**Hand-over after the visit to the university rover team**

The team enters a field contest in a stony desert. It needs a wheeled Mars rover with a sampling arm, a camera head and a radio pole, driven by radio from a base station out of sight. It builds its own equipment and repairs it in a tent. One rover is needed a year.

**Getting about**
- At most 35 kg ready to drive, with arm, cameras and batteries.
- At most 900 mm wide, for the workshop door, and 1.2 m long over the wheels, for the van.
- At least 70 mm clear of the ground when standing.
- At least 0.6 m/s on firm ground.
- Climbs a 20° slope, and stays there when power is lost.
- Survives rolling off an 80 mm ledge.

**Arm**
- Lifts 0.5 kg at full reach, which is at least 1.2 m from shoulder to fingertips.
- Picks stones up to 80 mm across from the ground ahead of the front wheels.
- Swings at least 80° to each side, and doesn't drop when power is lost.

**Seeing**
- Stills and live video. The cameras turn at least 150° to each side and tilt at least 40° up and down.

**Supply and safety**
- 25.9 V lithium packs, which the team's chargers fit, for one hour of work.
- A stop button on the outside that halts wheels and arm.

**Surroundings**
- Up to 40 °C in full sun, with dust and blown sand. It stays indoors in rain.

**Service**
- Packs are changed with the arm in place. A wheel drive or an arm joint comes off without cutting a cable.

**Maker**
- A prototype workshop with the usual circle of suppliers: foundries, moulders, composite and sheet-metal shops, machinists, welders, printing bureaus, a circuit-board house, and catalogue trade for drives and electronics.

# The design

## What slope, ledge and full reach ask

I reckon with 39 kg, my estimate of the finished mass, because the loads must be honest even where the mass target isn't met.

- **Slope:** 39 × 9.81 × sin 20° = 131 N, or 5.1 N·m a wheel at 155 mm radius.
- **Ledge:** I size for 100 mm. I estimate 850 N on a tyre and 750 N on its travel stop, about 9 g.
- **Arm:** from the link masses with 0.5 kg at the fingers, the level arm asks about 40 N·m of the shoulder, 19 of the elbow and 5.3 of the wrist pitch.

## Choices that fix the layout

| Choice | Taken | Alternative | Why it loses |
|---|---|---|---|
| Turning | Fixed wheels, the two sides at different speeds | Steered wheels | At least two more drives on a rover that is already too heavy |
| Uneven ground | Four sprung wheels | Rigid frame | A stone lifts one wheel; three then need 6.8 N·m each on the slope, before sand drag |
| | | Six wheels on rockers | A wheel with its drive weighs 2.9 kg, so 5.8 kg more |
| Holding the arm | Self-locking worms | Planetary gears with brakes | A brake and its supply at every loaded joint |

A turn on the spot drags the tyres sideways. With a grip of 0.5 it asks 0.5 × 96 N × 350/365 × 0.155 m = 7.1 N·m a wheel, within the motor's 9. Above a grip of 0.63, as on dry rock, it draws on the motor's short peak of 15; the heating is to be tested.

Track is 730 and wheelbase 700. The batteries lie low in a 400 × 456 bay between the axles. The arm's turning axis stands 91 mm behind the middle, with the camera post 107 mm behind that. A post in front would stand in the arm's way.

## Wheels on rubber strands

Each wheel carrier hangs on two wishbones, 84 mm apart, so it stays upright over 40 mm of travel each way. Two catheter tubes, each wound twice, carry a corner at about 1.4 N/mm. There is no damper.

The gearmotor runs inward between the rods, in a 70 × 1.5 aluminium tube. A rubber-ringed pin on its cap meets a 12 mm aluminium fork on the hull at both ends of travel. On the stop, an outer wishbone rod takes an estimated 1.6 kN. It is 6 mm thick and buckles at about twice that.

The axle runs in two 6201 bearings with centres 30 mm apart. The outer one stands through the carrier, 41 mm from the tyre's middle. It takes 850 × 71/30 = 2.0 kN of its 3.1 kN static rating.

## Joints meant to stay put without current

The worms' lead angles are 4.1° to 4.8°, low enough to lock in greased bronze if its friction stays above 0.08. The price is an efficiency of 35 to 45%.

| Axis | Needed, N·m | Drive gives, N·m |
|---|---|---|
| Wheel | 7.1 | 9; brake 0.1 × 126 = 12.6 |
| Arm yaw, on the slope | 40 × sin 20° = 14 | 1.6 × 50 × 0.42 = 34 |
| Shoulder | 40 | 3.5 × 50 × 0.35 = 61 |
| Elbow | 19 | 1.1 × 48 × 0.45 = 24 |
| Wrist pitch | 5.3 | 0.72 × 30 × 0.45 = 9.7 |
| Wrist yaw | 2.6 | 0.25 × 32 × 0.42 = 3.4 |
| Wrist roll | 0.2, stone 45 mm off axis | 1.2 |
| Camera tilt | about 0.2 | 0.4 × 3 = 1.2, less losses: 1 |

Camera pan uses the roll motor; it has little but friction and its leads to move.

At the foot, two 6004 bearings with centres 32 mm apart share the tipping moment: 40/0.032 = 1.25 kN each. The 35 × 2 upper tube sees 25 MPa at the shoulder. The elbow wheel drives through a tolerance ring that slips at 35 N·m, above the drive's peak of 28 and below the 43 that its teeth bear. A jolt then lets the forearm sink a little, which the angle sensor sees.

## Fingers that stay parallel

Paired links keep both fingers parallel from 0 to 90 mm. An M6 screw pulls the nut with 200 N. Half goes to each finger, and 100 × 36/70 = 51 N before friction. The screw holds the grip without current. Steel sleeves through the acrylic plates take the pivot bolts' clamping force.

## Making one rover

At one a year no tool pays, so shapes follow flat sheet, bar and tube.

| Pieces | Material | Process, and what it asks |
|---|---|---|
| Bay, beams, noses | Aluminium 5052, 1.5 mm | Laser and brake; 1.5 mm inside bends, gaps between tabs for the punch |
| Bulkheads, carriers, stop forks | Aluminium 6061 | Laser; bores and threads afterwards |
| Wishbones | Mild steel S235 | Sawn, welded in a jig, then reamed |
| Worm cases and covers | Aluminium 6061 | Milled; seat and spigot in one set-up |
| Axles, worms | Steel C45 | Turned and ground; worms hardened |
| Arm yaw, shoulder and elbow shafts | Stainless 303 | Turned and ground; non-magnetic for the angle sensors |
| Arm tubes, post, pole | Aluminium 6061 | Sawn; all but the pole drilled |
| Wrist yaw case | Acetal | Milled |
| Gripper plates, links | Acrylic | Laser, reamed |
| Fingers, yaw hood, roll mount | PA12 | Powder-printed |

Bought: 12 inch pram wheels, gearmotors, bronze worm wheels, bearings, cameras, radios, drivers and packs.

## Current, stop and moving leads

Two 10 Ah packs feed a 40 A fuse, a main switch and a contactor. The stop button opens the contactor and takes the enable from both wheel drivers, so the spring brakes close. Shunt regulators hold the rail under 32 V while the wheels feed it downhill.

M25 glands grip the arm's and head's leads at the deck, except the pan motor's, which runs up inside the post, and the arm yaw sensor's, which stays under the deck. The four motor leads of wrist and gripper cross the elbow on its axis, where turning asks no extra length. Keyed plugs part the harness at wheels, arm and head.

Sponge, covers and grommets close the hull against sand. A gold film over the middle throws back the sun.

## Assembly and field service

Bolt up the hull, hang the corners, and tie the strands. Then fit the trays and the deck. Build each worm drive on the bench: wheel and cover first, then screw in the worm, shim it and fit the motor. Only the wrist yaw's lid goes on last. Then come arm, gripper, head and pole. Boards and packs go in last through two hatches, and the film is draped over. For a pack change the film is folded back.

## Check against the brief

| Target | Verdict |
|---|---|
| 35 kg | **Missed:** wheels and drives 11.6, suspension 2.6, hull 15.5, arm 8.1, head 1.2; 39.0 kg. Before release 4.0 kg must come off: 1.75 by driving on one pack, if a test shows that its 259 Wh last the hour, and the rest from hull and wheel drives, whose strength on the ledge I then have to work out anew; the model doesn't have these changes yet and still carries both packs and the heavier hull and wheel drives |
| 900 mm wide, 1.2 m long | Met: 785 over the tyre lacing, 1.01 m |
| 70 mm clearance | Met with the arm in: 81 under the screw heads. Missed at full reach aside, where the estimated lean leaves 83 − 27 × 200/365 = 68 |
| 0.6 m/s | Met: 45 rpm × 0.97 m = 0.73 m/s |
| 20° slope | Torque and brakes met; grip in sand to be tested |
| 80 mm ledge | To be tested |
| 0.5 kg at 1.2 m | Reach met: 1.39 m. Lift not shown: at the shoulder's 35% the elbow gives 18.5 of the estimated 19 N·m; its efficiency must be measured, and its motor geared lower if it falls short |
| Stones to 80 mm, from the ground | Met: 90 mm; fingertips touch ground up to about 0.7 m ahead of the tyres |
| Arm 80° aside, holds unpowered | 90° met; holding not shown: the worms need friction above 0.08, to be tested at rest, in mid-move and under vibration |
| Cameras 150° and 40° | Met: 170° and 45°; the tilted still camera passes the pole by about 15 mm |
| Radio out of sight, stills and live video | Cameras and radios are in; for the range a link budget has to be worked out, then tested |
| One hour at 25.9 V | To be tested: 518 Wh, or 259 on one pack, against 170 W at the wheels at rated torque, plus motor losses and 26 W of electronics; whether the chargers fit the packs' sockets must be asked of the team |
| Stop button | Met by the circuit |
| 40 °C, sand | To be tested; the shoulder's bridge runs hottest |
| Service | Met: hatches and plugs |

Weak spots still open:
- With the arm at full reach aside, the body leans by an estimated two thirds of the wheel travel; stiffer strands must cut this.
- The arm has no hard stops; the computer keeps its ranges. Stops must be added.
- The arm swings fully only while the head looks ahead; the computer must lock one against the other.
- Lowered to level, the upper tube presses the film down; it must be draped lower there.
- The hull isn't rainproof; the brief keeps it indoors in rain.

design.py (build123d, millimetres) builds the pieces and their assembly, and ends with product, the parts list, where each made piece names the folder of its shop programs. Its other words: bodies: what moves as one, the first standing still; joins: how the copies of a body hold; joints: a tree, each at 0 in the pose drawn; stops: copies that meet at the end of a range; loops: pins that close a linkage; couples: gears, screws, belts and cables; rolls: how it runs on the floor; springs: their two ends; cables: drawn only; order: each copy with the way it comes from, and how far; show: about six seconds of the product at work; along: threaded on before the wire is fixed; yearly: how many are made in a year; spec: the ratings, loads, sizes and flows of such a product; drives: what moves each axis; tools: tool points with their payload. Part 1 of 6:

FILE: design.py
"""Four-wheeled student Mars rover with a sampling arm, a camera head and a radio pole."""

import functools
import math
import random
from contextlib import contextmanager
from types import SimpleNamespace as Sizes

from build123d import *


X, Y, Z = Vector(1, 0, 0), Vector(0, 1, 0), Vector(0, 0, 1)  # x across the rover, -y forward
BOTH = (-1, 1)
PITCH = {2: 0.4, 2.5: 0.45, 3: 0.5, 4: 0.7, 5: 0.8, 6: 1, 6.35: 1.27, 22: 1, 25: 1.5, 25.4: 0.794}
CLEAR = {2: 2.4, 2.5: 2.9, 3: 3.4, 4: 4.5, 5: 5.5, 6: 6.6, 6.35: 6.8}
SLIP = 0.05  # comes off a pilot or shaft that is pushed in by hand
PRESS = 0.01  # a seat that a bearing is pressed into is so much smaller (N7), and a worm's journal so much larger (k6)
SMALL_PRESS = 0.006  # the same on a journal 6 across
PLASTIC_PRESS = 0.08  # a seat in acetal, where it is still tight 35 K warmer
TUBE_PLAY, SPIGOT_PLAY = 0.2, 0.3  # round and inside stock tube, which is used as drawn
DOWEL_PLAY = 0.02  # in the piece that lifts off a dowel
LEAD = 0.4  # lead-in chamfer
SHIM, SHIM_BORES = 0.5, {12: 6, 14: 11, 24: 17, 28: 20, 32: 22, 42: 30}  # rings by their outside, all but the 14 to DIN 988; each pack is made up from 0.1 to 1.0 at assembly, and drawn as one ring
CLINCH_HOLE, NUT_H = 5.4, 3.2
INSERT_D, INSERT_L = 4, 6
BEARINGS = {"626": (6, 19, 6), "688": (8, 16, 5), "696": (6, 15, 5), "6001": (12, 28, 8), "6002": (15, 32, 9), "6004": (20, 42, 12), "6201": (12, 32, 10), "6801": (12, 21, 5),
            "6901": (12, 24, 6), "708": (8, 22, 7), "7001": (12, 28, 8), "7004": (20, 42, 12)}
KEY_SINK = {2: 1.2, 3: 1.8, 4: 2.5, 5: 3, 6: 3.5}  # DIN 6885: depth in the shaft by the key's width
KEY_ROOM, KEY_PLAY = 0.3, 0.03  # in the hub, over and beside the key

# Wheels
TRACK, WHEELBASE, TYRE_R, TYRE_W = 730, 700, 155, 50
TREAD_PITCHES = 22
RIM_R, RIM_SEAT_R, RIM_BORE_R, RIM_W = 114, 101.5, 96, 33  # ETRTO 203 bead seat
SPOKES = 5
WHEEL_BOSS_D, WHEEL_BOSS_L, WHEEL_BORE, WHEEL_BOLTS = 56, 42, 22, 36
LACING_D, LACING_TURNS = 3, 15
LACING_KNOTS, KNOT_R, KNOT_TURNS = ((33, 21.5), (68, 19)), 4, 4  # where each begins: how far from the axle, and how far out

# Suspension: x outward from the rover's middle
PIVOT_X, PIVOT_Z, PIN_X, LINK_GAP = 97, 99, 293, 84
CLEVIS_Y, BOUNCE = 50, 12
LINK_RISE = TYRE_R - LINK_GAP / 2 - PIVOT_Z
LINK, LINK_SLOPE = math.hypot(PIN_X - PIVOT_X, LINK_RISE), math.degrees(math.atan2(LINK_RISE, PIN_X - PIVOT_X))
ROD_D, BAR, BRACE_Y, LEG_SPREAD = 5, 8, 108, 2.75  # the inner rod of each V runs straight in, so that the motor tube passes it
BRACE_D = 6  # the outer rod of each V takes 1.6 kN when the wheel hits its stop, and buckles at 3.2
EYE_W, EYE_H, EYE_BACK = 11, 12, 10
BUSH_D, BUSH_FLANGE, PIN_D, END_PLAY = 8, 1, 6, 0.2
CLEVIS_W, CLEVIS_H, CLEVIS_BASE, CLEVIS_SINK = 20, 14, 12, 1
STOP_PIN, STOP_RING = (14, 15), (22, 12)  # a pin on the motor tube's cap ends the travel in a fork on the hull; a drop of 100 mm puts 750 N on it, 50 MPa in the pin and 150 in the fork
FORK_T, FORK_BACK, FORK_JAWS, FORK_TOOTH, FORK_SCREWS = 12, 10, (117, 121), 106, (98, 178)
STRAND_D, STRAND_Y, KNOT_AT = 7.2, 41, 70  # as stretched by 20 mm: 145 N at a front corner carry its 69 N, at 1.4 N a mm of travel; the rear ones are tied slacker, for 56 N
STRAND_NEST = 0.9  # the second turn beds so far into the first
HOOK_Z, HOOK_R, HOOK_WIRE, HOOK_OUT, HOOK_SHANK = 71, 10, 4.5, 15.5, 12

# Wheel drive: x outward
CARRIER_X, CARRIER_T, CARRIER_W, CARRIER_LOW = 318, 6, 124, 54
MOTOR_X, MOTOR_PLATE_D, MOTOR_PLATE_T = 268, 62, 6
HOUSING_BOLTS, PILOT = 54, 2
WHEEL_BEARING, BEARING_X, SPACER_L = "6201", 289, 20  # the drop puts 850 N on a tyre and 2.0 kN on the outer bearing, which bears 3.1 at rest
SNOUT_D, SNOUT_LIP, SEAL_D, SEAL_W = 40, 4, 24, 3  # the outer bearing stands through the carrier, as near to the tyre as the hub allows
CIRCLIP = Sizes(groove=33.7, width=1.3, t=1.2, bore=27.5)  # DIN 472, 32 x 1.2
AXLE_D, AXLE_HEAD_D, AXLE_HEAD_L, AXLE_SOCKET, AXLE_KEY_X = 12, 17, 17, 15, 349
WAIST_X, WAIST_L, AXLE_KEY = 283, 23, (4, 20)
HUB_X, HUB_FLANGE_D, HUB_FLANGE_T, HUB_L = 334, 50, 8, 29
TUBE_D, TUBE_WALL, TUBE_X = 70, 1.5, 131  # aluminium, seated on both flanges of the housing: the stop's 750 N give 22 MPa there, and 46 at the hole for the leads
TUBE_L, HOUSING_D = CARRIER_X - TUBE_X, TUBE_D - 2 * TUBE_WALL - SPIGOT_PLAY
OUTER_BEARING_X = BEARING_X + BEARINGS[WHEEL_BEARING][2] + SPACER_L
LIP_START = OUTER_BEARING_X + BEARINGS[WHEEL_BEARING][2]
MUFF_D, MUFF_L, MUFF_SCREW_X = 75, 64, 312
CAP_L, CAP_END, GROMMET_X = 30, 5, 215

# Hull
FLOOR_Z, SHEET, BEND_R = 83, 1.5, 1.5
BAY_W, BAY_L, HULL_TOP, BAY_LIP = 400, 456, 195, 20
BULKHEAD_T, MID_BULKHEAD_W = 6, 270
NOSE_Y, NOSE_W, NOSE_POINT, NOSE_LAND = 472, 230, 22, 30
BEAM_W, BEAM_LIP, BEAM_TAB, LID_T = 160, 20, 24, 3
RAIL_W, RAIL_H, RAIL_X = 12, 20, 34
DECK_Z = HULL_TOP + SHEET
BEAM_L = NOSE_Y - BAY_L / 2 - 2 * BULKHEAD_T
BAR_L = BEAM_L - 2 * (BUSH_FLANGE + SHIM) - END_PLAY
PIVOTS = [(s * PIVOT_X, z) for s in BOTH for z in (PIVOT_Z, PIVOT_Z + LINK_GAP)]
TAB_HOLES = [(s * 71, z) for s in BOTH for z in (112, 166)]
WALL_HOLES = [(s * 124, z) for s in BOTH for z in (PIVOT_Z, PIVOT_Z + LINK_GAP)]
RAIL_ENDS = [(s * RAIL_X, HULL_TOP - RAIL_H / 2) for s in BOTH]
NOSE_HOLES, NOSE_SLOT_X, NOSE_SLOT = [(s * 108, 169) for s in BOTH], 68, (4, 116, 160)  # a slot's width and ends
END_COVER, END_COVER_Z = (132, 100), 139  # shuts the window behind each nose against sand
FLOOR_PLATE, FLOOR_PLATE_T = (BAY_W - 2 * BAY_LIP - 2, 142), 2  # bonded in under the packs, where the floor then bears a stone with 3.7 kN
CORNER_SEAL = 15  # sponge in the bay's open corners
LID_HOLES = [(s * (BEAM_W / 2 - 13), k * 78) for s in BOTH for k in BOTH]
LIP_X, HATCH_X, HATCH_ROWS, DECK_ROW = BAY_W / 2 - 13, 51, (-205, -70, 155), 205  # rows of screws
HATCH_OPENING, HATCH_COVER = ((58, 176), (-214, 160)), ((46, 196), (-222, 168))  # x and y, from and to: batteries, boards, fuses and trays pass here
HATCH_HOLES, HATCH_NUTS = [(x, y) for x in (HATCH_X, LIP_X) for y in HATCH_ROWS], [(s * HATCH_X, y) for s in BOTH for y in HATCH_ROWS]
LIP_HOLES = [(s * LIP_X, y) for s in BOTH for y in (*HATCH_ROWS, DECK_ROW)]
DECK_RAIL_HOLES = [(s * RAIL_X, -190) for s in BOTH]
WAY_D, WAY_Z = 44, 142  # cable way from the bay into each beam
LID_WAYS = [(s * 50, 0) for s in BOTH]
RIGHT_WAY, LEFT_WAY, LOOP_WAY, FRONT_WAY = (-66, 188), (66, 188), (-155, 195), (0, -200)
TUBE_WAY_D, LID_WAY_D, DECK_WAY_D, GROMMET_WALL, TUBE_GROMMET_T = 14, 20, 22, 2, 2.8
GLAND = Sizes(thread=25, length=8, flats=29, high=24, bore=19, insert=12, nut=(32, 6))  # M25 glands grip every lead to the arm and the head where it leaves the deck
GLAND_LEADS = {"Right": (RIGHT_WAY, (3, 2, 4, 5, 3, 3, 3)), "Left": (LEFT_WAY, (5, 4, 3.5, 3.5, 3.5, 3.5, 5)), "Loop": (LOOP_WAY, (0, 2, 0, 0, 0, 2.5, 6))}  # the leads in the six places round the middle, then in the middle
SLOT_R, LEAD_GRIP = 5.6, 0.2  # the circle of those places; a hole in rubber is so much smaller than its lead
PLUGS = {  # each half's width and length; no kind fits another, and all but the power plug pass a tube's hole before its slit grommet goes in
    "Lead": (10, 28),  # M8, 8 poles, 1.5 A (IEC 61076-2-104): the motors up to 1.3 A, all with the same order of pins, and the wheels' encoders and brakes
    "Sensor": (9.5, 28),  # M8, 3 poles: the potentiometers
    "Power": (19, 44),  # SP13, 7 poles, 5 A: arm yaw and shoulder, 2.3 A
    "Wheel": (10.2, 14),  # XT30, 2 poles, 15 A: the wheel motors, 5.3 A
}

# Electrics: battery, trays, boards and boxes
BATTERY, BATTERY_AT, BATTERY_SOCKET = (100, 118, 104), (118, -37), (6, 50)  # the socket stands out so far, so high up
FRAME_T, FRAME_W, PAD_FOAM_T, BATTERY_PAD = 15, 12, 4, 3  # the hatch squeezes the sponge under and over a pack by a quarter: 110 N on its weight of 17 N
TRAY, TRAYS, MOUNT_D, MOUNT_H = (348, 108), {"Control tray": -163, "Power tray": 100}, 12, 14
TRAY_FEET = [(s * 150, k * 48) for s in BOTH for k in BOTH]
BOARD, BOARD_T, BOARD_CORNER, BOARD_X = (110, 84), 1.6, 2, 114
STANDOFF_L = 8
BOARD_HOLES = [(s * (BOARD[0] / 2 - 4.5), k * (BOARD[1] / 2 - 4.5)) for s in BOTH for k in BOTH]
BOARD_PLUGS, BOARD_SENSORS, BOARD_SUPPLY, BOARD_USB = [(23 * k - 34.5, 33) for k in range(4)], [(12 * k - 22, -34) for k in range(4)], (-36, -33), (48, -20)
BOARD_SHUNTS = (0.22, 0.39, 1.8, 1.1)  # ohms; each bridge chops at 0.5 V over its own: 2.3, 1.3, 0.28 and 0.45 A, which give the drives' peaks
UNITS = {  # bought boxes: size, and the two or four tapped feet
    "Wheel driver": ((76, 90, 24), [(s * 31, k * 38) for s in BOTH for k in BOTH]),
    "Shunt regulator": ((30, 70, 24), [(0, k * 27) for k in BOTH]),
    "Computer": ((116, 84, 52), [(s * 44, k * 28) for s in BOTH for k in BOTH]),
    "Data radio": ((100, 66, 30), [(s * 40, 0) for s in BOTH]),
    "Video transmitter": ((90, 60, 28), [(s * 36, 0) for s in BOTH]),
    "Video switch": ((44, 70, 22), [(0, k * 27) for k in BOTH]),
    "Converter": ((42, 66, 24), [(0, k * 26) for k in BOTH]),
    "Wrist yaw driver": ((42, 66, 24), [(0, k * 26) for k in BOTH]),
    "Contactor": ((46, 62, 54), [(0, k * 23) for k in BOTH]),
    "Fuse block": ((34, 84, 30), [(0, k * 34) for k in BOTH]),
    "Branch fuses": ((48, 84, 30), [(0, k * 34) for k in BOTH]),
    "Return bar": ((30, 70, 22), [(0, k * 28) for k in BOTH]),
}
TRAY_UNITS = {"Control tray": [("Converter", -9), ("Video switch", 35)],  # 29 stay free for the right board's USB plug
              "Power tray": [("Fuse block", -128), ("Contactor", -76), ("Return bar", -28), ("Converter", 18), ("Wrist yaw driver", 70), ("Branch fuses", 122)]}
COMPUTER_Y, RADIO_Y, TRANSMITTER_Y = 58, -56, -66  # from the lid's middle
SHUNT_X = 56  # beside the wheel driver on each beam's floor
SWITCH_X, SWITCH_Y, SWITCH_HOLE = 42, 92, 22.3

# Planetary gearmotors: diameter, lengths of gearbox, motor and encoder (with the brake), pilot, shaft, its key (width, from, to) or else a flat, face screws (thread, circle, count)
WHEEL_MOTOR = Sizes(d=42, lengths=(46, 66, 22), pilot=(25, 2), shaft=(8, 18), key=(3, 4, 17), screws=(4, 35, 4))
BASE_MOTOR = Sizes(d=36, lengths=(32, 57, 10), pilot=(22, 2), shaft=(8, 25), key=(3, 8, 18), screws=(3, 28, 4))
ARM_MOTOR = Sizes(d=26, lengths=(33, 46, 9), pilot=(14, 2), shaft=(6, 20), key=(2, 8, 15), screws=(2.5, 19, 3))
SLOW_MOTOR = Sizes(d=25, lengths=(22, 20, 6), pilot=(14, 2), shaft=(6, 20), key=None, screws=(2.5, 19, 3))
MINI_MOTOR = Sizes(d=16, lengths=(17, 26, 3), pilot=(6, 1), shaft=(3, 11), key=None, screws=(2, 11, 2))
JAW_MOTOR = Sizes(**{**vars(MINI_MOTOR), "shaft": (4, 10.5)})
SLIM_MOTOR = Sizes(d=16, lengths=(21, 26, 3), pilot=(6, 1), shaft=(4, 13), key=None, screws=(2, 10, 2))
FLAT, MOTOR_KEY, MOTOR_WALL, SPIGOT = 0.5, WHEEL_MOTOR.key[0], 4, 3
D_ROOM = 0.5  # ahead of a flatted shaft in its socket
HOME_SWITCH, HOME_MAGNET, HOME_GAP, GLUE_PLAY = (4, 12), (3, 3), 1, 0.1  # a Hall switch meets a magnet at the free end of each range that has no potentiometer
PAN_MAGNET = (2, 5)  # thickness and height of a half ring: the pan's switch is on to one side and off to the other, and changes straight ahead

# Worm drives: in a case the wheel turns about z, the output is at -z, and the worm lies along x at +y or -y (side) with its motor at +x
# Each worm runs in two bearings that face each other, angular contact ones but for the small wrist yaw, and each case is packed with polyglycol gear grease.
# The wheels are stock ones with a hobbed throat, so they bear along lines: at the drives' peaks 300, 420, 420 and 320 MPa (shoulder, elbow, wrist pitch and yaw) of the 520 that CuSn12Ni takes.
BIG_WORM = Sizes(module=1.5, d=21, length=26, rim=14, far="7001", far_x=-24, near="7004", near_x=30, collar=(26, 9), way=30, motor=BASE_MOTOR, bolts=(4, 19))
SMALL_WORM = Sizes(module=1, d=12, length=18, rim=9, far="708", far_x=-19, near="7001", near_x=21, collar=(17, 7), way=23, motor=ARM_MOTOR, bolts=(3, 14.5))
SHORT_WORM = Sizes(**{**vars(SMALL_WORM), "far_x": -14})
YAW_WORM = Sizes(module=0.8, d=10, length=12, rim=7, far="696", far_x=-11, near="688", near_x=13, collar=(10, 3), motor=SLIM_MOTOR)
BASE_BOX = Sizes(worm=BIG_WORM, side=1, teeth=50, face=14, half=24, bearing="6004", key=(6, 16), keys=2, lid=4, lid_screw=4, lid_holes=[(-33, -33), (33, -33), (-20, 66), (20, 66)], web=(16, 48),
                 outline=[(-45, -45, 18), (45, -45, 18), (45, 72, 0), (-39, 72, 3), (-45, 20, 20)])
ELBOW_BOX = Sizes(worm=SMALL_WORM, side=1, teeth=48, face=11, half=18, bearing="6002", key=(5, 16), keys=2, lid=3, lid_screw=3, lid_holes=[(-25, -18), (26, -18), (-25, 43), (12, 43.5)], web=None,
                  outline=[(-30, -22, 3), (-10, -31, 8), (10, -31, 8), (32, -22, 3), (32, 48, 0), (-30, 48, 3)])
WRIST_BOX = Sizes(worm=SHORT_WORM, side=-1, teeth=30, face=10, half=18, bearing="6901", key=(4, 12), keys=1, lid=3, lid_screw=3, lid_holes=[(23, 5), (-12, -33.5), (12, -34.5)], web=None,
                  outline=[(-15, -39, 3), (12, -39, 8), (18, -43, 3), (32, -43, 0), (32, 6, 2), (10, 20.5, 14), (-20, 20.5, 18), (-25.5, -31, 3)])
YAW_BOX = Sizes(worm=YAW_WORM, side=-1, teeth=32, face=10, half=14, bearing="6801", key=(4, 10), keys=1)
# The elbow's wheel has no key, and drives through a tolerance ring that slips at 35 N m: over the drive's peak of 28, and under the 43 that the flanks bear.
# So a jolt lets the forearm sink a little, and the potentiometer on the shaft sees it. The shaft's two keys then press 120 MPa into the plate.
CLUTCH = Sizes(d=26, bore=28, width=10, t=0.4, waves=20, squeeze=0.1, hub=34, lip=0.7)
LIP, BACKLASH = 2, 0.15
SENSOR_D, SENSOR_T, SENSOR_H, SENSOR_BOLTS, MAGNET = 35, 2, 5, 28, (6, 3)  # the magnet lies 1 under the sensor, in a shaft of non-magnetic stainless steel
GREASE_PLUGS = [(-4, 10), (12, 10)]  # y and z on the elbow case's top
PITCH_HOME_R, PITCH_RANGE = 16, 80
WRIST_RIB, WRIST_RIB_H = ((19, 32), (-43, -2)), 0.5  # runs over the wrist's case and down its cover, where it is low enough to pass under the cheek
FOOT_HOLES = [(x, s * 18) for x in (-32, 6) for s in BOTH]  # under the big case
OUTPUT_L, OUTPUT_DISC, OUTPUT_SINK = 24, 10, 7

ARM_Y, BASE_T, FOOT_T = 91, 6, 6
BASE_HOLES = [(s * RAIL_X, y) for s in BOTH for y in (82, -55)]
UPPER_X, UPPER_ARM, FOREARM, LEAN = -30, 535, 439, 24
FOREARM_SLOPE, HAND_SLOPE, HAND_YAW, HAND_ROLL = 43.5, 10, 20, 8
UPPER = Sizes(d=35, wall=2, high=24, bolts=(14, 28.5), disc=78, hub=44, corners=None, box=BASE_BOX)
FORE = Sizes(d=30, wall=1.5, high=22, bolts=(13, 25), disc=76, hub=36, corners=[(17, -33), (27, -21), (27, 21), (17, 33)], box=ELBOW_BOX)
SOCKET_BACK, SOCKET_FRONT, SOCKET_FOOT, SOCKET_WALL = 20, 36, 7, 5
LUG_W, LUG_H, SLIT, LUG_SCREWS = 20, 9, 3, (-6, 22)
SLEEVE_D, SLEEVE_FLANGE, ELBOW_SLEEVE_L, ELBOW_SPIGOT_L = 35, 5, 58, 30
WRIST_SLEEVE_L, WRIST_SEAT, RING_D, RING_W = 46, 10, 44, 11
TUBE_SLIT, TUBE_SLIT_W = 34, 2
PLATE_DOWEL, TUBE_PIN_D, TUBE_PIN_X = (5, 16), 4, 8  # dowels locate each clamp on its plate, and a cross pin sets each tube's length and turn
DOWEL_SLOT = (PLATE_DOWEL[0] + SLIP, 7)  # of each pair one dowel meets a slot, so wide and so long, that points at the other
ELBOW_PEG, WRIST_PEG, WRIST_PEG_AT, PEG_PLAY = 4, 3, 6, 0.1  # at a tube's other end a screw reaches through both walls and clocks the drive
YAW_RANGE, BACK_LEAN = 90, 8  # degrees; within them the upper tube clears the camera head close behind it, while that looks ahead
LEAD_HOLE_AT = 34

# Wrist: x forward from the pitch axis, z up
CHEEK_Y, CHEEK_T, CHEEK_BACK, CHEEK_FRONT, CHEEK_LOW = 22, 6, 56, 80, -16
CHEEK_TOP, SQUARE = 12, 9
CHEEK_HOLES = [(50, 5), (72, 5)]
BLOCK_BACK, BLOCK_NOSE, BLOCK_FEET = 42, 106, [(x, s * y) for x, y in ((55, 9), (88, 16)) for s in BOTH]
NOSE_SCREWS, HOOD_SCREW_Z = (-9, 3), 5.6
HOOD_HOLLOW = (61, 82), (-17, 17), 8  # in x and y, and its top
YAW_BACK, YAW_FRONT, YAW_W, YAW_TOP, YAW_LID_T = 20, 122, 58, -21, 4
YAW_LOW, YAW_WALL, YAW_X, WRIST_YAW_RANGE = -46, 5, 96, 60
YAW_DISC_T, YAW_DISC_RING = 5.5, (14, 2.5)  # the disc that carries the motor, and the bore and height of its ring, which bears on the worm's bearing
YAW_HOME_R, YAW_POCKET, YAW_LEAD = 17.5, (31, 94, -3), (2.5, -12)  # the pocket's ends and its inner side; the hole for the switch's lead, and its place across
YAW_DOWEL, YAW_DOWELS = (3, 10), [(YAW_BACK + 8, 3), (YAW_FRONT - 12, -24.5)]  # keep the bearings of lid and case in line
YAW_LID_HOLES = [(YAW_BACK + 5.5, -23.5), *[(YAW_FRONT - 5.5, s * 23.5) for s in BOTH]]  # the fourth screw goes into the motor's disc
YAW_FLANGE_D, YAW_FLANGE_T, YAW_FLANGE_HOLES, ROLL_Z = 40, 4, [(s * 7, k * 14) for s in BOTH for k in BOTH], -66
BARREL_X, BARREL_D, BARREL_L, BARREL_BOLTS = 28, 38, 28, 33
SPINDLE_STUB = 14
COUPLING_D, COUPLING_FLANGE_D, COUPLING_BOLTS, GRIPPER_X = 22, 44, 34, 127
SADDLE, SADDLE_X, SADDLE_GAP, SADDLE_BOLTS = (18, 40, 9), (69, 91), 6, 30
STALK_AT, STALK_FOOT, STALK_D, STALK_RUNS, STALK_BENDS = (106, 20), (14, 36), 8, (28, 66, 28), (19, 15)
STALK_R, STALK_TURN = 24, 27
STALK_TAPE, STALK_TAPE_AT = (19, 16), 26  # its width and its free end; how far up the middle run
STALK_WRAP = (0.61, 0.87)  # white tape above it: its ends, as shares of the stalk
WRIST_CAMERA = (26, 26, 92)

# Gripper: x forward from the back plate's rear face
BACK_PLATE, PALM_T = (12, 100, 56), 8
JAW_LINK_T, JAW_GAP, JAW_LINK, JAW_LINK_W = 15, 15.4, 72, 14
DRIVE_PIVOT, GUIDE_PIVOT, JAW_LEVER, LEVER_ANGLE = (36, 48), (76, 26), 36, -98
KNOB_D, JAW_PIN_D = 9, 6
SLEEVE_PROUD, WASHER_T = 0.1, 0.8  # each pivot's sleeve runs through both plates and stands proud of them, so that its bolt clamps only steel
JAW_ANGLE, JAW_OPENING, PAD_Y, PAD_T = 14, 90, -37.5, 1.5
FINGER_BACK, FINGER_TIP, FINGER_H, FINGER_T = 26, 90, 34, 5
PAD_W, PAD_STEP = 9, 12.5  # three ribs of rubber on each finger
FINGER_HOLES = [(56, -23.5), (70, -25)]
YOKE, YOKE_CORE = (19, 31), 13
E_CLIP = Sizes(groove=5, width=0.75, t=0.7, d=11)  # DIN 6799; on this shaft it bears 900 N, against the drive's 300
PALM_NOSE, PALM_BLOCK_HOLES, PALM_SCREW_Y = 100, [(70, 0), (90, 0)], 30
STONE_X, STONE_DROP, STONE_R = 200, 8, 32
JAW_SHUT, JAW_WIDE = (math.degrees(math.asin((gap / 2 - DRIVE_PIVOT[1] - PAD_Y) / JAW_LINK)) for gap in (0, JAW_OPENING))

# Camera head and pole
POST, POST_WALL, POST_Y, POST_TOP, POST_FOOT_T = 40, 2, 198, 629, 6
POST_PLUG, PAN_BOLTS = 36, 13.5
DRUM_D, DRUM_WALL, DRUM_L, DRUM_Z, DRUM_CAP_T = 54, 2, 108, 657, 5
DRUM_SPIGOT, CORE_L, HEAD_TILT = 10, 30, 10
TILT_RANGE, TILT_SWITCH_R, TILT_MAGNET_R = 45, 9, 7.8
POST_TIE_Z, POST_SPARES = 505, [(-Y, 2, 592), (-X, -12, 586)]  # each spare screw's face, its place across it and its height
TILT_GEARS = Sizes(module=0.5, pinion=15, gear=45, face=5)
SPUR_BACKLASH = 0.1  # in modules
TILT_SHAFT_D, TILT_SHAFT_END, TILT_GEAR_X = 10, 74, 18
CAMERA_ARM_X, CAMERA_ARM_L, CAMERA_ARM_HUB, CAMERA_SEAT = 61, 84, 16, -2
CAMERA_ARM_SPARES = [(28, 0), (40, 0)]  # two screws under each arm
STILL_CAMERA, STILL_X, VIDEO_CAMERA, VIDEO_X = (102, 26, 62), 131, (54, 84, 52), 112
CAMERA_PLUG, CAMERA_PLUG_X = (12, 7, 16), -41  # USB and video leave the still camera together by its underside, so that they pass inside the pole
ANTENNA_D, ANTENNA_RISE = 46, 34
POLE_WALL, POLE_TOP_WALL = 1.9, 1.5
POLE_Y, POLE_D, POLE_L, POLE_TOP_D, POLE_TOP_L = 410, 20, 810, 16, 440
POLE_LAP, POLE_FOOT_D, POLE_FOOT_H, POLE_BOLTS = 60, 66, 45, 54

# Blanket: rings from the collar to the hem, each running from the nose round the rover's right side
BLANKET = [
    [(0, -18, 388), (-34, -12, 380), (-64, 4, 374), (-86, 30, 376), (-98, 62, 388), (-100, 100, 400), (-92, 150, 408), (-72, 200, 425), (-50, 236, 455), (-30, 250, 470), (0, 254, 455),
     (30, 248, 425), (52, 232, 405), (72, 200, 395), (92, 150, 392), (100, 100, 392), (98, 62, 394), (86, 30, 398), (64, 4, 404), (34, -12, 408)],
    [(0, -130, 366), (-60, -150, 368), (-125, -150, 372), (-160, -90, 368), (-170, 0, 366), (-170, 100, 376), (-172, 190, 392), (-160, 245, 402), (-100, 275, 432), (-70, 288, 482), (-10, 290, 458),
     (50, 285, 385), (105, 255, 350), (140, 200, 340), (165, 140, 342), (170, 80, 358), (165, 10, 358), (140, -50, 360), (100, -95, 360), (50, -120, 362)],
    [(0, -330, 312), (-70, -330, 330), (-132, -296, 354), (-185, -215, 340), (-218, -60, 310), (-216, 80, 316), (-208, 200, 326), (-198, 285, 334), (-135, 318, 350), (-70, 330, 365), (0, 332, 350),
     (70, 328, 320), (140, 305, 300), (190, 240, 300), (205, 140, 316), (208, 33, 312), (205, -76, 302), (192, -180, 300), (165, -280, 298), (85, -320, 304)],
    [(0, -455, 268), (-70, -450, 266), (-128, -420, 290), (-200, -320, 272), (-238, -170, 288), (-244, 50, 246), (-242, 200, 252), (-226, 305, 268), (-160, 345, 280), (-75, 358, 280), (0, 360, 272),
     (75, 358, 268), (160, 340, 262), (228, 268, 258), (241, 90, 256), (240, -110, 252), (230, -240, 258), (160, -360, 292), (122, -420, 280), (70, -448, 268)],
    [(0, -496, 199), (-85, -474, 199), (-120, -474, 199), (-212, -410, 252), (-246, -246, 244), (-248, 0, 206), (-246, 190, 212), (-236, 316, 250), (-168, 356, 252), (-80, 368, 238), (0, 370, 236),
     (80, 368, 238), (168, 354, 250), (238, 280, 244), (246, 100, 212), (246, -120, 212), (238, -256, 242), (156, -416, 246), (120, -474, 199), (85, -474, 199)],
    [(0, -496, 166), (-85, -474, 168), (-120, -474, 174), (-204, -426, 236), (-240, -240, 222), (-242, -20, 162), (-240, 186, 176), (-238, 322, 238), (-172, 364, 240), (-82, 374, 218), (0, 376, 216),
     (82, 374, 218), (172, 362, 240), (242, 286, 232), (242, 110, 172), (242, -130, 172), (242, -262, 228), (160, -424, 228), (120, -474, 176), (85, -474, 164)],
]
DENTS = [((-240, -215, 266), 62, 48), ((-175, -300, 312), 70, 20)]  # middle, radius, depth
FOIL_T, CRUMPLE, FOIL_HOLE = 0.3, 7, (-160, 195, 392)
TAPE_W, TAPE_T, TAPE_LOW, TAPE_AT, TAPE_TOPS = 40, 0.2, 104, 66, (182, 236)


# ---------------------------------------------------------------- sketches and features

def polar(r, degrees):
    return r * math.cos(math.radians(degrees)), r * math.sin(math.radians(degrees))


def circle_of(d, count, start=45):
    return [polar(d / 2, start + 360 * k / count) for k in range(count)]


def square_of(half, middle=(0, 0)):
    return [(middle[0] + s * half, middle[1] + k * half) for s in BOTH for k in BOTH]


def level(z, points):
    return [(x, y, z) for x, y in points]


def frame(at=(0, 0, 0), z=Z, x=None):
    return Location(Plane(origin=at, z_dir=z, x_dir=x))


def outline(corners, plane=Plane.XY):
    """A face through corners (u, v), or (u, v, radius) where they are rounded."""
    points, ends = [Vector(*c[:2]) for c in corners], []
    for k, corner in enumerate(corners):
        here, r = points[k], corner[2] if len(corner) > 2 else 0
        a, b = ((points[n % len(points)] - here).normalized() for n in (k - 1, k + 1))
        half = math.acos(max(-1, min(1, a.dot(b)))) / 2
        ends.append((here + a * r / math.tan(half), here + (a + b).normalized() * (r / math.sin(half) - r), here + b * r / math.tan(half)) if r else (here,))
    edges = []
    for this, following in zip(ends, ends[1:] + ends[:1]):
        if len(this) == 3:
            edges.append(Edge.make_three_point_arc(*this))
        if (following[0] - this[-1]).length > 1e-6:
            edges.append(Edge.make_line(this[-1], following[0]))
    return plane * Face(Wire(edges))


def mirrored(half):
    """The corners of a shape that is symmetric about v, from those at +u."""
    return [*half, *[(-c[0], *c[1:]) for c in reversed(half) if c[0]]]


def stepped(outside, inside=(), start=0, edge=LEAD):
    """Half section of a turned piece from (diameter, length) steps along z, with its outer corners chamfered."""
    def wall(steps):
        points, z = [], start
        for d, length in steps:
            points += [(d / 2, z), (d / 2, z + length)]
            z += length
        return points
    raw = wall(outside) + wall(inside or [(0, sum(length for _, length in outside))])[::-1]
    points, corners = [Vector(*p) for k, p in enumerate(raw) if p != raw[k - 1]], []
    for k, here in enumerate(points):
        a, b = points[k - 1] - here, points[(k + 1) % len(points)] - here
        size = min(edge, a.length / 3, b.length / 3)
        corners += [here + a.normalized() * size, here + b.normalized() * size] if here.X and size > 0.15 and b.cross(a).Z > 0 else [here]
    return outline([(c.X, c.Y) for c in corners], Plane.XZ)


def folded(line, t=SHEET, r=BEND_R, plane=Plane.XZ):
    """Section of a bent sheet whose outer face follows the line; the metal lies to its left."""
    points = [Vector(*p) for p in line]
    ways = [(b - a).normalized() for a, b in zip(points, points[1:])]
    right, left = [], []
    for here, a, b in zip(points, ways[:1] + ways, ways + ways[-1:]):
        turn, normal = a.cross(b).Z, Z.cross(a + b).normalized()
        inner = here + normal * (t / normal.dot(Z.cross(a)))
        radii = (0, 0) if abs(turn) < 1e-9 else (r + t, r) if turn > 0 else (r, r + t)
        right.append((here.X, here.Y, radii[0]))
        left.append((inner.X, inner.Y, radii[1]))
    return outline(right + left[::-1], plane)


def sink(profile, way, mouths):
    """Cuts a round hole of that (radius, depth) profile from each mouth."""
    tool = Solid.revolve(outline([(0, 0), *profile, *([(0, profile[-1][1])] if profile[-1][0] else [])], Plane.XZ), 360, Axis.Z)
    add([frame(mouth, way) * tool for mouth in mouths], mode=Mode.SUBTRACT)


def drill(d, depth, way, mouths, blind=False, lead=0):
    mouth = [(d / 2 + lead, 0), (d / 2, lead)] if lead else [(d / 2, 0)]
    sink([*mouth, (d / 2, depth), *([(0, depth + 0.3 * d)] if blind else [])], way, mouths)


def tap(m, depth, way, mouths, blind=True):
    core = round(m - PITCH[m], 2) / 2
    floor = depth + 2 * PITCH[m]
    sink([(m / 2, 0), (m / 2, depth), *([(core, depth), (core, floor), (0, floor + 0.6 * core)] if blind else [])], way, mouths)


def countersink(m, depth, way, mouths):
    """Clearance hole for an ISO 10642 head."""
    sink([(1.12 * m, 0), (CLEAR[m] / 2, 1.12 * m - CLEAR[m] / 2), (CLEAR[m] / 2, depth)], way, mouths)


def block(x, y, z, mode=Mode.ADD):
    add(Solid.make_box(x[1] - x[0], y[1] - y[0], z[1] - z[0], Plane((x[0], y[0], z[0]))), mode=mode)


def key_seat(d, key, z, count=1):
    """Closed keyway at +x of a shaft; a second lies opposite."""
    width, length = key
    seat = outline([(s * width / 2, z + k * length / 2, width / 2) for s, k in ((-1, -1), (1, -1), (1, 1), (-1, 1))], Plane.YZ.offset(d / 2 - KEY_SINK[width]))
    for s in (1, -1)[:count]:
        extrude(Rot(0, 0, 90 - 90 * s) * seat, width, dir=X * s, mode=Mode.SUBTRACT)


def keyway_top(d, width):
    return d / 2 - KEY_SINK[width] + width + KEY_ROOM


def keyway(d, width, z, count=1):
    """Broached keyway at +x of a hub; a second lies opposite."""
    top = keyway_top(d, width)
    block((top * (1 - count), top), [s * (width + KEY_PLAY) / 2 for s in BOTH], z, Mode.SUBTRACT)


def d_face(motor):
    """The section of a flatted motor shaft with its play; the flat is at +x."""
    r, flat = motor.shaft[0] / 2 + DOWEL_PLAY, motor.shaft[0] / 2 - FLAT + DOWEL_PLAY
    ends = [Vector(flat, s * math.sqrt(r * r - flat * flat)) for s in BOTH]
    return Face(Wire([Edge.make_line(*ends), Edge.make_three_point_arc(ends[1], (-r, 0), ends[0])]))


def d_pilot(motor, depth, way, z):
    """Drilled ahead of the broach, with room for its chips; the countersink leads broach and shaft in."""
    drill(motor.shaft[0] - 2 * FLAT, depth + 1.5, way, [(0, 0, z)], blind=True, lead=FLAT + 0.3)


def d_socket(motor, depth, way, z):
    """The motor's shaft slides in it, and so takes no thrust."""
    extrude(Pos(0, 0, z) * d_face(motor), depth, dir=way, mode=Mode.SUBTRACT)


def taut(circles, grow=0):
    """The face inside a band that is drawn round (middle, radius) circles, which follow each other anticlockwise."""
    circles = [(Vector(*middle), r + grow) for middle, r in circles]
    pairs, edges = list(zip(circles, circles[1:] + circles[:1])), []
    normals = [(b - a).normalized().rotate(Axis.Z, -math.degrees(math.acos((ra - rb) / (b - a).length))) for (a, ra), (b, rb) in pairs]
    for ((a, ra), (b, rb)), before, after in zip(pairs, normals[-1:] + normals, normals):
        turn = math.degrees(math.atan2(before.cross(after).Z, before.dot(after))) % 360
        edges += [Edge.make_three_point_arc(a + before * ra, a + before.rotate(Axis.Z, turn / 2) * ra, a + after * ra), Edge.make_line(a + after * ra, b + after * rb)]
    return Face(Wire(edges))


def gear_face(module, teeth, backlash):
    """Involute teeth of 20 degrees, the first on +x."""
    pitch_r, angle = module * teeth / 2, math.radians(20)
    base, root, tip = pitch_r * math.cos(angle), pitch_r - 1.25 * module, pitch_r + module
    involute = lambda r: math.tan(math.acos(base / r)) - math.acos(base / r)
    half = lambda r: math.degrees((math.pi * module / 2 - backlash) / (2 * pitch_r) + involute(pitch_r) - involute(max(r, base)))
    radii, edges = (root, (max(root, base) + pitch_r) / 2 if root < base else pitch_r, tip), []
    for k in range(teeth):
        middle = 360 * k / teeth
        rise, fall = ([Vector(*polar(r, middle + s * half(r))) for r in radii] for s in BOTH)
        edges += [Edge.make_three_point_arc(*rise), Edge.make_line(rise[2], fall[2]), Edge.make_three_point_arc(*fall[::-1]),
                  Edge.make_line(fall[0], Vector(*polar(root, middle + 360 / teeth - half(root))))]
    return Face(Wire(edges))


def skin(outer, inner, closed=True):
    """A thin faceted sheet between two grids of points."""
    rows, columns, facets = len(outer), len(outer[0]), []
    def quad(a, b, c, d):
        facets.extend(Face(Wire.make_polygon(t)) for t in ((a, b, c), (a, c, d)))
    for j in range(columns - (not closed)):
        n = (j + 1) % columns
        for i in range(rows - 1):
            cell = [(i, j), (i, n), (i + 1, n), (i + 1, j)]
            cell = cell[1:] + cell[:1] if (i * 7 + j * j) % 3 == 0 else cell
            for grid in (outer, inner):
                quad(*(grid[a][b] for a, b in cell))
        for i in (0, -1):
            quad(outer[i][j], outer[i][n], inner[i][n], inner[i][j])
    for i, j in [] if closed else [(i, j) for i in range(rows - 1) for j in (0, -1)]:
        quad(outer[i][j], outer[i + 1][j], inner[i + 1][j], inner[i][j])
    return Solid(Shell(facets)).fix()


# ---------------------------------------------------------------- standard and bought parts

@functools.cache
def make_screw(standard, m, length):
    head = {"ISO4762": {2: 3.8, 2.5: 4.5, 3: 5.5, 4: 7, 5: 8.5, 6: 10}, "ISO7380": {2.5: 4.7, 3: 5.7, 4: 7.6, 5: 9.5, 6: 10.5, 6.35: 11.1}}.get(standard, {}).get(m, 2.24 * m) / 2
    socket = {"ISO4762": 0.8, "ISO4026": 0.5}.get(standard, 0.62) * m
    shank = [(0, -length), (0.38 * m, -length), (m / 2, 0.12 * m - length)]
    top, shape = {
        "ISO4762": (m, [(m / 2, 0), (head, 0), (head, 0.9 * m), (head - 0.1 * m, m), (0, m)]),
        "ISO7380": (0.55 * m, [(m / 2, 0), (head, 0), (head, 0.08 * m), (0.8 * head, 0.33 * m), (0.45 * head, 0.55 * m), (0, 0.55 * m)]),
        "ISO10642": (0, [(m / 2, -0.62 * m), (head, 0), (0, 0)]),
    }.get(standard, (0, [(m / 2, 0), (0, 0)]))
    with BuildPart() as screw:
        revolve(outline(shank + shape, Plane.XZ), Axis.Z)
        with BuildSketch(Plane.XY.offset(top)):
            RegularPolygon((1.75 * m if standard == "ISO4017" else socket) / 2, 6, major_radius=False)
        if standard == "ISO4017":
            extrude(amount=0.7 * m)
        else:
            extrude(amount=-0.4 * m, mode=Mode.SUBTRACT)
    return screw.part


def make_nut(m, locking=False):
    flats, height = {4: 7, 5: 8}[m], NUT_H
    with BuildPart() as nut:
        with BuildSketch():
            RegularPolygon(flats / 2, 6, major_radius=False)
        extrude(amount=height)
        if locking:
            revolve(stepped([(flats - 0.4, 1.8)], start=height), Axis.Z)
        drill(m, 2 * height, Z, [(0, 0, 0)])
    return nut.part


def make_ring(d, bore, length, edge=0):
    with BuildPart() as ring:
        revolve(stepped([(d, length)], [(bore, length)], edge=edge), Axis.Z)
    return ring.part


def make_shim(d):
    return make_ring(d - 0.1, SHIM_BORES[d] + 0.1, SHIM)


def make_dowel(d, length):
    return make_ring(d, 0, length, 0.3)


def make_round_plug(kind, socket):
    """One half of a keyed round plug with a screwed ring; its mating face is z = 0, and its lead leaves at the top."""
    d, length = PLUGS[kind]
    nose = round(0.65 * d, 1)
    with BuildPart() as half:
        revolve(stepped([(d, 0.3 * length), (d - 1, 0.45 * length), (0.75 * d, 0.25 * length)], edge=0.6), Axis.Z)
        with BuildSketch():
            with PolarLocations(d / 2 + 0.2, 12, 15):
                Circle(0.6)
        extrude(amount=0.3 * length, mode=Mode.SUBTRACT)
        if socket:
            drill(nose + 0.1, 6, Z, [(0, 0, 0)])
            block((0, nose / 2 + 0.7), (-0.8, 0.8), (0, 6), Mode.SUBTRACT)
        else:
            revolve(stepped([(nose, 5.5)], start=-5.5), Axis.Z)
            block((0, nose / 2 + 0.6), (-0.7, 0.7), (-5, 0))
    return half.part


def make_wheel_plug(socket):
    """One half of a flat plug, keyed by its two bevels."""
    w, length = PLUGS["Wheel"]
    section = lambda x, y: outline([(-x, -y), (x - 1.5, -y), (x, 1.5 - y), (x, y - 1.5), (x - 1.5, y), (-x, y)])
    with BuildPart() as half:
        extrude(section(w / 2, 2.6), length, dir=Z)
        if socket:
            extrude(section(w / 2 - 0.7, 1.9), 6, dir=Z, mode=Mode.SUBTRACT)
        else:
            extrude(section(w / 2 - 0.75, 1.85), 5.5, dir=-Z)
    return half.part


def make_circlip():
    with BuildPart() as clip:
        with BuildSketch():
            Circle(CIRCLIP.groove / 2 - SLIP)
            Circle(CIRCLIP.bore / 2, mode=Mode.SUBTRACT)
            with Locations(*[polar(CIRCLIP.bore / 2, s * 22) for s in BOTH]):
                Circle(2.5)
                Circle(1.25, mode=Mode.SUBTRACT)
            Polygon((0, 0), polar(CIRCLIP.groove, -12), polar(CIRCLIP.groove, 12), align=None, mode=Mode.SUBTRACT)
        extrude(amount=CIRCLIP.t)
    return clip.part


def make_e_clip():
    with BuildPart() as clip:
        with BuildSketch():
            Circle(E_CLIP.d / 2)
            Circle(E_CLIP.groove / 2, mode=Mode.SUBTRACT)
            Rectangle(E_CLIP.d, 0.82 * E_CLIP.groove, align=(Align.MIN, Align.CENTER), mode=Mode.SUBTRACT)
        extrude(amount=E_CLIP.t)
    return clip.part


def make_gland():
    """Body and cap; the deck's face is z = 0."""
    with BuildPart() as gland:
        revolve(stepped([(GLAND.thread, GLAND.length + 9), (GLAND.flats - 2, GLAND.high - 9)], start=-GLAND.length, edge=1), Axis.Z)
        for z, high in ((0, 5), (9, 10)):
            with BuildSketch(Plane.XY.offset(z)):
                RegularPolygon(GLAND.flats / 2, 6, major_radius=False)
            extrude(amount=high)
        drill(GLAND.bore, GLAND.length + GLAND.high, Z, [(0, 0, -GLAND.length)])
    return gland.part


def make_gland_insert(name):
    with BuildPart() as insert:
        with BuildSketch(Plane.XY.offset(GLAND.high - GLAND.insert)):
            Circle(GLAND.bore / 2)
            for d, place in zip(GLAND_LEADS[name][1], [*circle_of(2 * SLOT_R, 6, 0), (0, 0)]):
                if d:
                    with Locations(place):
                        Circle((d - LEAD_GRIP) / 2, mode=Mode.SUBTRACT)
        extrude(amount=GLAND.insert)
    return insert.part


def make_gland_nut():
    with BuildPart() as nut:
        with BuildSketch():
            RegularPolygon(GLAND.nut[0] / 2, 6, major_radius=False)
            Circle(GLAND.thread / 2, mode=Mode.SUBTRACT)
        extrude(amount=GLAND.nut[1])
    return nut.part


def make_bearing(size, inner):
    bore, d, width = BEARINGS[size]
    split = bore + 0.32 * (d - bore)
    return make_ring(split, bore, width, 0.3) if inner else make_ring(d, split + 0.6, width, 0.3)


def make_clinch_nut():
    with BuildPart() as nut:
        revolve(stepped([(CLINCH_HOLE, 0.9), (7.9, 2)], [(4, 2.9)], -0.9, 0), Axis.Z)
    return nut.part


def make_insert():
    with BuildPart() as insert:
        revolve(stepped([(INSERT_D, INSERT_L)], [(3, INSERT_L)], -INSERT_L, 0), Axis.Z)
    return insert.part


def make_key(width, length):
    with BuildPart() as key:
        with BuildSketch():
            SlotOverall(length, width)
        extrude(amount=width)
    return key.part


def make_shoulder_screw(length):
    with BuildPart() as screw:  # ISO 7379
        revolve(stepped([(5, 9.5), (PIN_D - 0.03, length), (10, 4.5)], start=-length - 9.5, edge=0.2), Axis.Z)
        with BuildSketch(Plane.XY.offset(4.5)):
            RegularPolygon(1.5, 6, major_radius=False)
        extrude(amount=-2.5, mode=Mode.SUBTRACT)
    return screw.part


def make_flanged_bush():
    with BuildPart() as bush:
        revolve(stepped([(BUSH_D, BULKHEAD_T), (12, BUSH_FLANGE)], [(PIN_D + 0.02, BULKHEAD_T + BUSH_FLANGE)], -BULKHEAD_T, 0.2), Axis.Z)
    return bush.part


def make_grommet(hole, t):
    with BuildPart() as grommet:
        revolve(stepped([(hole + 2, 1.5), (hole, t), (hole + 4, 1.5)], [(hole - 2 * GROMMET_WALL, t + 3)], -t - 1.5), Axis.Z)
    return grommet.part


def make_rubber_mount():
    with BuildPart() as mount:
        revolve(stepped([(MOUNT_D, MOUNT_H)]), Axis.Z)
        drill(4, 5, Z, [(0, 0, 0)])
        drill(4, 5, -Z, [(0, 0, MOUNT_H)])
    return mount.part


def face_screws(motor):
    return circle_of(motor.screws[1], motor.screws[2], 0 if motor.screws[2] < 4 else 45)


def make_gearmotor(motor):
    gearbox, can, encoder = motor.lengths
    with BuildPart() as case:
        revolve(stepped([(motor.d - 4, encoder), (motor.d - 1, can), (motor.d, gearbox), motor.pilot], start=-sum(motor.lengths)), Axis.Z)
        drill(motor.shaft[0] + 0.05, motor.pilot[1] + 8, -Z, [(0, 0, motor.pilot[1])])
        drill(motor.screws[0], 2 * motor.screws[0], -Z, level(0, face_screws(motor)))
    return case.part


def make_motor_shaft(motor):
    d, length = motor.shaft
    with BuildPart() as shaft:
        revolve(stepped([(d, length + 8)], start=-8, edge=0.2), Axis.Z)
        if motor.key:
            width, *ends = motor.key
            block((0, keyway_top(d, width) - KEY_ROOM), [s * (width - KEY_PLAY) / 2 for s in BOTH], ends)
        else:
            block((d / 2 - FLAT, d), (-d, d), (motor.pilot[1] + 2, length), Mode.SUBTRACT)
    return shaft.part

def make_unit(name):
    """A bought box with tapped feet, cooling ribs and a row of terminals at each end."""
    (w, l, h), feet = UNITS[name]
    with BuildPart() as unit:
        with BuildSketch():
            RectangleRounded(w, l, 3)
        extrude(amount=h)
        for s in BOTH:
            block((-w / 2 + 3, w / 2 - 3), sorted((s * l / 2, s * (l / 2 - 9))), (h - 9, h), Mode.SUBTRACT)
        with BuildSketch(Plane.XY.offset(h - 9)):
            with GridLocations(10, l - 9, max(1, int((w - 8) / 10)), 2):
                Circle(2.5)
        extrude(amount=3)
        with BuildSketch(Plane.XY.offset(h)):
            with GridLocations(6, 1, int((w - 6) / 6), 1):
                Rectangle(3, l - 26)
        extrude(amount=-3, mode=Mode.SUBTRACT)
        drill(4, 8, Z, level(0, feet))
    return unit.part


def make_battery():
    out, high = BATTERY_SOCKET
    with BuildPart() as battery:
        Box(*BATTERY, align=(Align.CENTER, Align.CENTER, Align.MIN))
        fillet(battery.edges(), 5)
        block((-BATTERY[0] / 2 - out, 0), (-12, 12), (high - 5, high + 5))  # XT90 socket
    return battery.part


def make_switch_head(knob):
    """Operator of a 22 mm panel switch (IEC 60947-5-1); the panel's face is z = 0."""
    with BuildPart() as head:
        revolve(stepped([(22, LID_T + 9), (29, 6), (16, 6), knob], start=-LID_T - 9, edge=1), Axis.Z)
    return head.part


def make_switch_block():
    with BuildPart() as contacts:
        revolve(stepped([(30, 36)], [(0, 26), (22, 10)], -LID_T - 36, 1), Axis.Z)
    return contacts.part


# ---------------------------------------------------------------- wheels

TYRE_SECTION = [(RIM_SEAT_R, 13.5), (RIM_R + 1, 13.5), (121, 21.5), (131, TYRE_W / 2), (143, 21.5), (152, 11), (TYRE_R, 0)]


def make_tyre():
    side = TYRE_SECTION[1:-1]
    with BuildPart() as tyre:
        with BuildSketch(Plane.XZ):
            with BuildLine():
                crown = Spline(*side, TYRE_SECTION[-1], *[(r, -z) for r, z in side[::-1]])
                Polyline(crown @ 1, (RIM_SEAT_R, -TYRE_SECTION[0][1]), TYRE_SECTION[0], crown @ 0)
            make_face()
            with Locations((130, 0)):
                Circle(19, mode=Mode.SUBTRACT)
            with Locations((106, 0)):
                Rectangle(20, 18, mode=Mode.SUBTRACT)
        revolve(axis=Axis.Z)
        for s in BOTH:  # slanted tread grooves, staggered from side to side
            with PolarLocations(0, TREAD_PITCHES, start_angle=s * 90 / TREAD_PITCHES):
                with Locations(Pos(149, 0, s * 16) * Rot(0, -s * 42, 0) * Rot(s * 32, 0, 0)):
                    Box(7, 3.5, 24, mode=Mode.SUBTRACT)
                with Locations(Rot(0, 0, 180 / TREAD_PITCHES) * Pos(TYRE_R, 0, s * 4) * Rot(-s * 48, 0, 0)):
                    Box(6, 3, 13, mode=Mode.SUBTRACT)
    return tyre.part


def make_inner_tube():
    with BuildPart() as tube:
        Torus(130, 18.9)
    return tube.part


def make_rim():
    bead, boss_z = TYRE_SECTION[0][1], HUB_X + HUB_FLANGE_T - TRACK / 2
    with BuildPart() as rim:
        half = [(RIM_BORE_R, 9, 3), (RIM_SEAT_R, RIM_W / 2, 3), (RIM_R, RIM_W / 2, 1), (RIM_R, bead), (RIM_SEAT_R, bead)]
        revolve(outline(half + [(r, -z, *round_) for r, z, *round_ in half[::-1]], Plane.XZ), Axis.Z)
        revolve(stepped([(WHEEL_BOSS_D, WHEEL_BOSS_L)], [(WHEEL_BORE, WHEEL_BOSS_L)], boss_z, 1), Axis.Z)
        for k in range(SPOKES):  # channel spokes, open to the inboard side
            turn = Rot(0, 0, 360 * k / SPOKES)
            loft([turn * outline([(-w, -h), (3 - w, -h), (3 - w, h - 3), (w - 3, h - 3), (w - 3, -h), (w, -h), (w, h - 1), (0, h + 1), (-w, h - 1)], Plane.YZ.offset(r))
                  for r, w, h in ((22, 14, 15), (RIM_BORE_R + 2, 10, 8))], ruled=True)
        drill(CLEAR[4], WHEEL_BOSS_L, Z, level(boss_z, circle_of(WHEEL_BOLTS, SPOKES, 0)))
    return rim.part


def make_lacing():  # cord wound round tyre and rim, which bites into the tread; its end is knotted up beside a spoke
    side = [(RIM_BORE_R - 1.8, 7), (100, 18.6), (114, 19.8), (130, 26), (143.5, 22), (152.5, 11.2)]
    turn = [*side, (TYRE_R - 0.8, 0), *[(r, -z) for r, z in side[::-1]]]
    count, lengths, start = LACING_TURNS * len(turn), 3 * LACING_TURNS, 360 / SPOKES + 180 / LACING_TURNS
    knots = [Vector(r + (LACING_D + 0.8) * k / 6, KNOT_R * math.sin(k * math.pi / 3), z + KNOT_R * math.cos(k * math.pi / 3)) for r, z in LACING_KNOTS for k in range(6 * KNOT_TURNS)]
    line = Edge.make_spline([p.rotate(Axis.Z, start) for p in (*knots, Vector(RIM_BORE_R - 6, 0, 19))]
                            + [Vector(*polar(turn[k % len(turn)][0], 360 * (k + 0.5) / count + start), turn[k % len(turn)][1]) for k in range(1, count)])
    with BuildPart() as lacing:
        with BuildSketch(Plane(line @ 0, z_dir=line % 0)):
            Circle(LACING_D / 2)
        sweep(path=Wire([line.trim(k / lengths, (k + 1) / lengths) for k in range(lengths)]), clean=False)
    return lacing.part


# ---------------------------------------------------------------- suspension and wheel drive

BRACE_RUN, BRACE_SPLAY = LINK - EYE_BACK - BAR / 2, BRACE_Y - CLEVIS_Y - BRACE_D / 2
BRACE_L, BRACE_ANGLE = math.hypot(BRACE_RUN, BRACE_SPLAY), math.degrees(math.atan2(BRACE_SPLAY, BRACE_RUN))
CLEVIS_PIN = CARRIER_X + CLEVIS_SINK - PIN_X
CLEVISES = [(s * CLEVIS_Y, k * LINK_GAP / 2) for s in BOTH for k in BOTH]
HOOKS = [(s * STRAND_Y, HOOK_Z) for s in BOTH]
HOOK_BAR = (CARRIER_X - HOOK_OUT - HOOK_R, TYRE_R + HOOK_Z)
STRAND_L = math.hypot(HOOK_BAR[0] - PIVOT_X, HOOK_BAR[1] - PIVOT_Z)


def stop_z(angle):
    """Where the rubber ring meets the fork, at the end of the bump (+) or the droop (-)."""
    return TYRE_R - LINK_RISE + polar(LINK, LINK_SLOPE + angle)[1] + math.copysign(STOP_RING[0] / 2, angle)


def make_stop_fork():
    wall, back, top, low, under = BEAM_W / 2, BEAM_W / 2 + FORK_BACK, stop_z(BOUNCE), stop_z(-BOUNCE), PIVOT_Z - BAR + 1
    with BuildPart() as fork:  # both pivot bars pass through its mouth
        extrude(outline([(wall, FLOOR_Z, 2), (FORK_JAWS[1], FLOOR_Z, 8), (FORK_JAWS[1], low, 1), (FORK_TOOTH, low, 1), (FORK_TOOTH, under, 3), (back, under, 3), (back, top, 4), (FORK_JAWS[0], top, 1),
                         (FORK_JAWS[0], top + FORK_BACK, 5), (wall, top + FORK_BACK, 6)]), FORK_T, dir=Z)
        tap(4, FORK_BACK, X, [(wall, z, FORK_T / 2) for z in FORK_SCREWS], blind=False)
    return fork.part


def make_pivot_bar():
    with BuildPart() as bar:
        with BuildSketch():
            RectangleRounded(BAR, BAR, 1)
        extrude(amount=BAR_L / 2, both=True)
        for s in BOTH:
            tap(5, 12, Z * -s, [(0, 0, s * BAR_L / 2)])
    return bar.part


def make_wishbone_leg():
    return make_ring(ROD_D, 0, BRACE_RUN)


def make_wishbone_brace():
    with BuildPart() as brace:
        Cylinder(BRACE_D / 2, BRACE_L + BRACE_D)
        for s in BOTH:
            split(bisect_by=Plane((0, 0, s * BRACE_L / 2), z_dir=Vector(math.tan(math.radians(BRACE_ANGLE)), 0, -1) * s))
    return brace.part


def make_wishbone_eye():
    with BuildPart() as eye:
        extrude(outline([(-EYE_BACK, -EYE_H / 2), (EYE_H / 2, -EYE_H / 2, EYE_H / 2), (EYE_H / 2, EYE_H / 2, EYE_H / 2), (-EYE_BACK, EYE_H / 2)]), EYE_W / 2, both=True)
        drill(BUSH_D, EYE_W, -Z, [(0, 0, EYE_W / 2)], lead=LEAD)
    return eye.part


def make_clevis():
    r, gap = CLEVIS_H / 2, EYE_W / 2 + END_PLAY
    with BuildPart() as clevis:
        extrude(outline([(0, -r), (CLEVIS_PIN + r, -r, 3), (CLEVIS_PIN + r, r, 3), (0, r)]), CLEVIS_W / 2, both=True)
        block((CLEVIS_BASE, CLEVIS_PIN + r), (-r, r), (-gap, gap), Mode.SUBTRACT)
        drill(PIN_D, CLEVIS_W / 2, -Z, [(CLEVIS_PIN, 0, CLEVIS_W / 2)], lead=LEAD)
        drill(5.2, CLEVIS_W / 2, -Z, [(CLEVIS_PIN, 0, 0)])
        tap(5, CLEVIS_BASE, X, [(0, 0, 0)], blind=False)
    return clevis.part
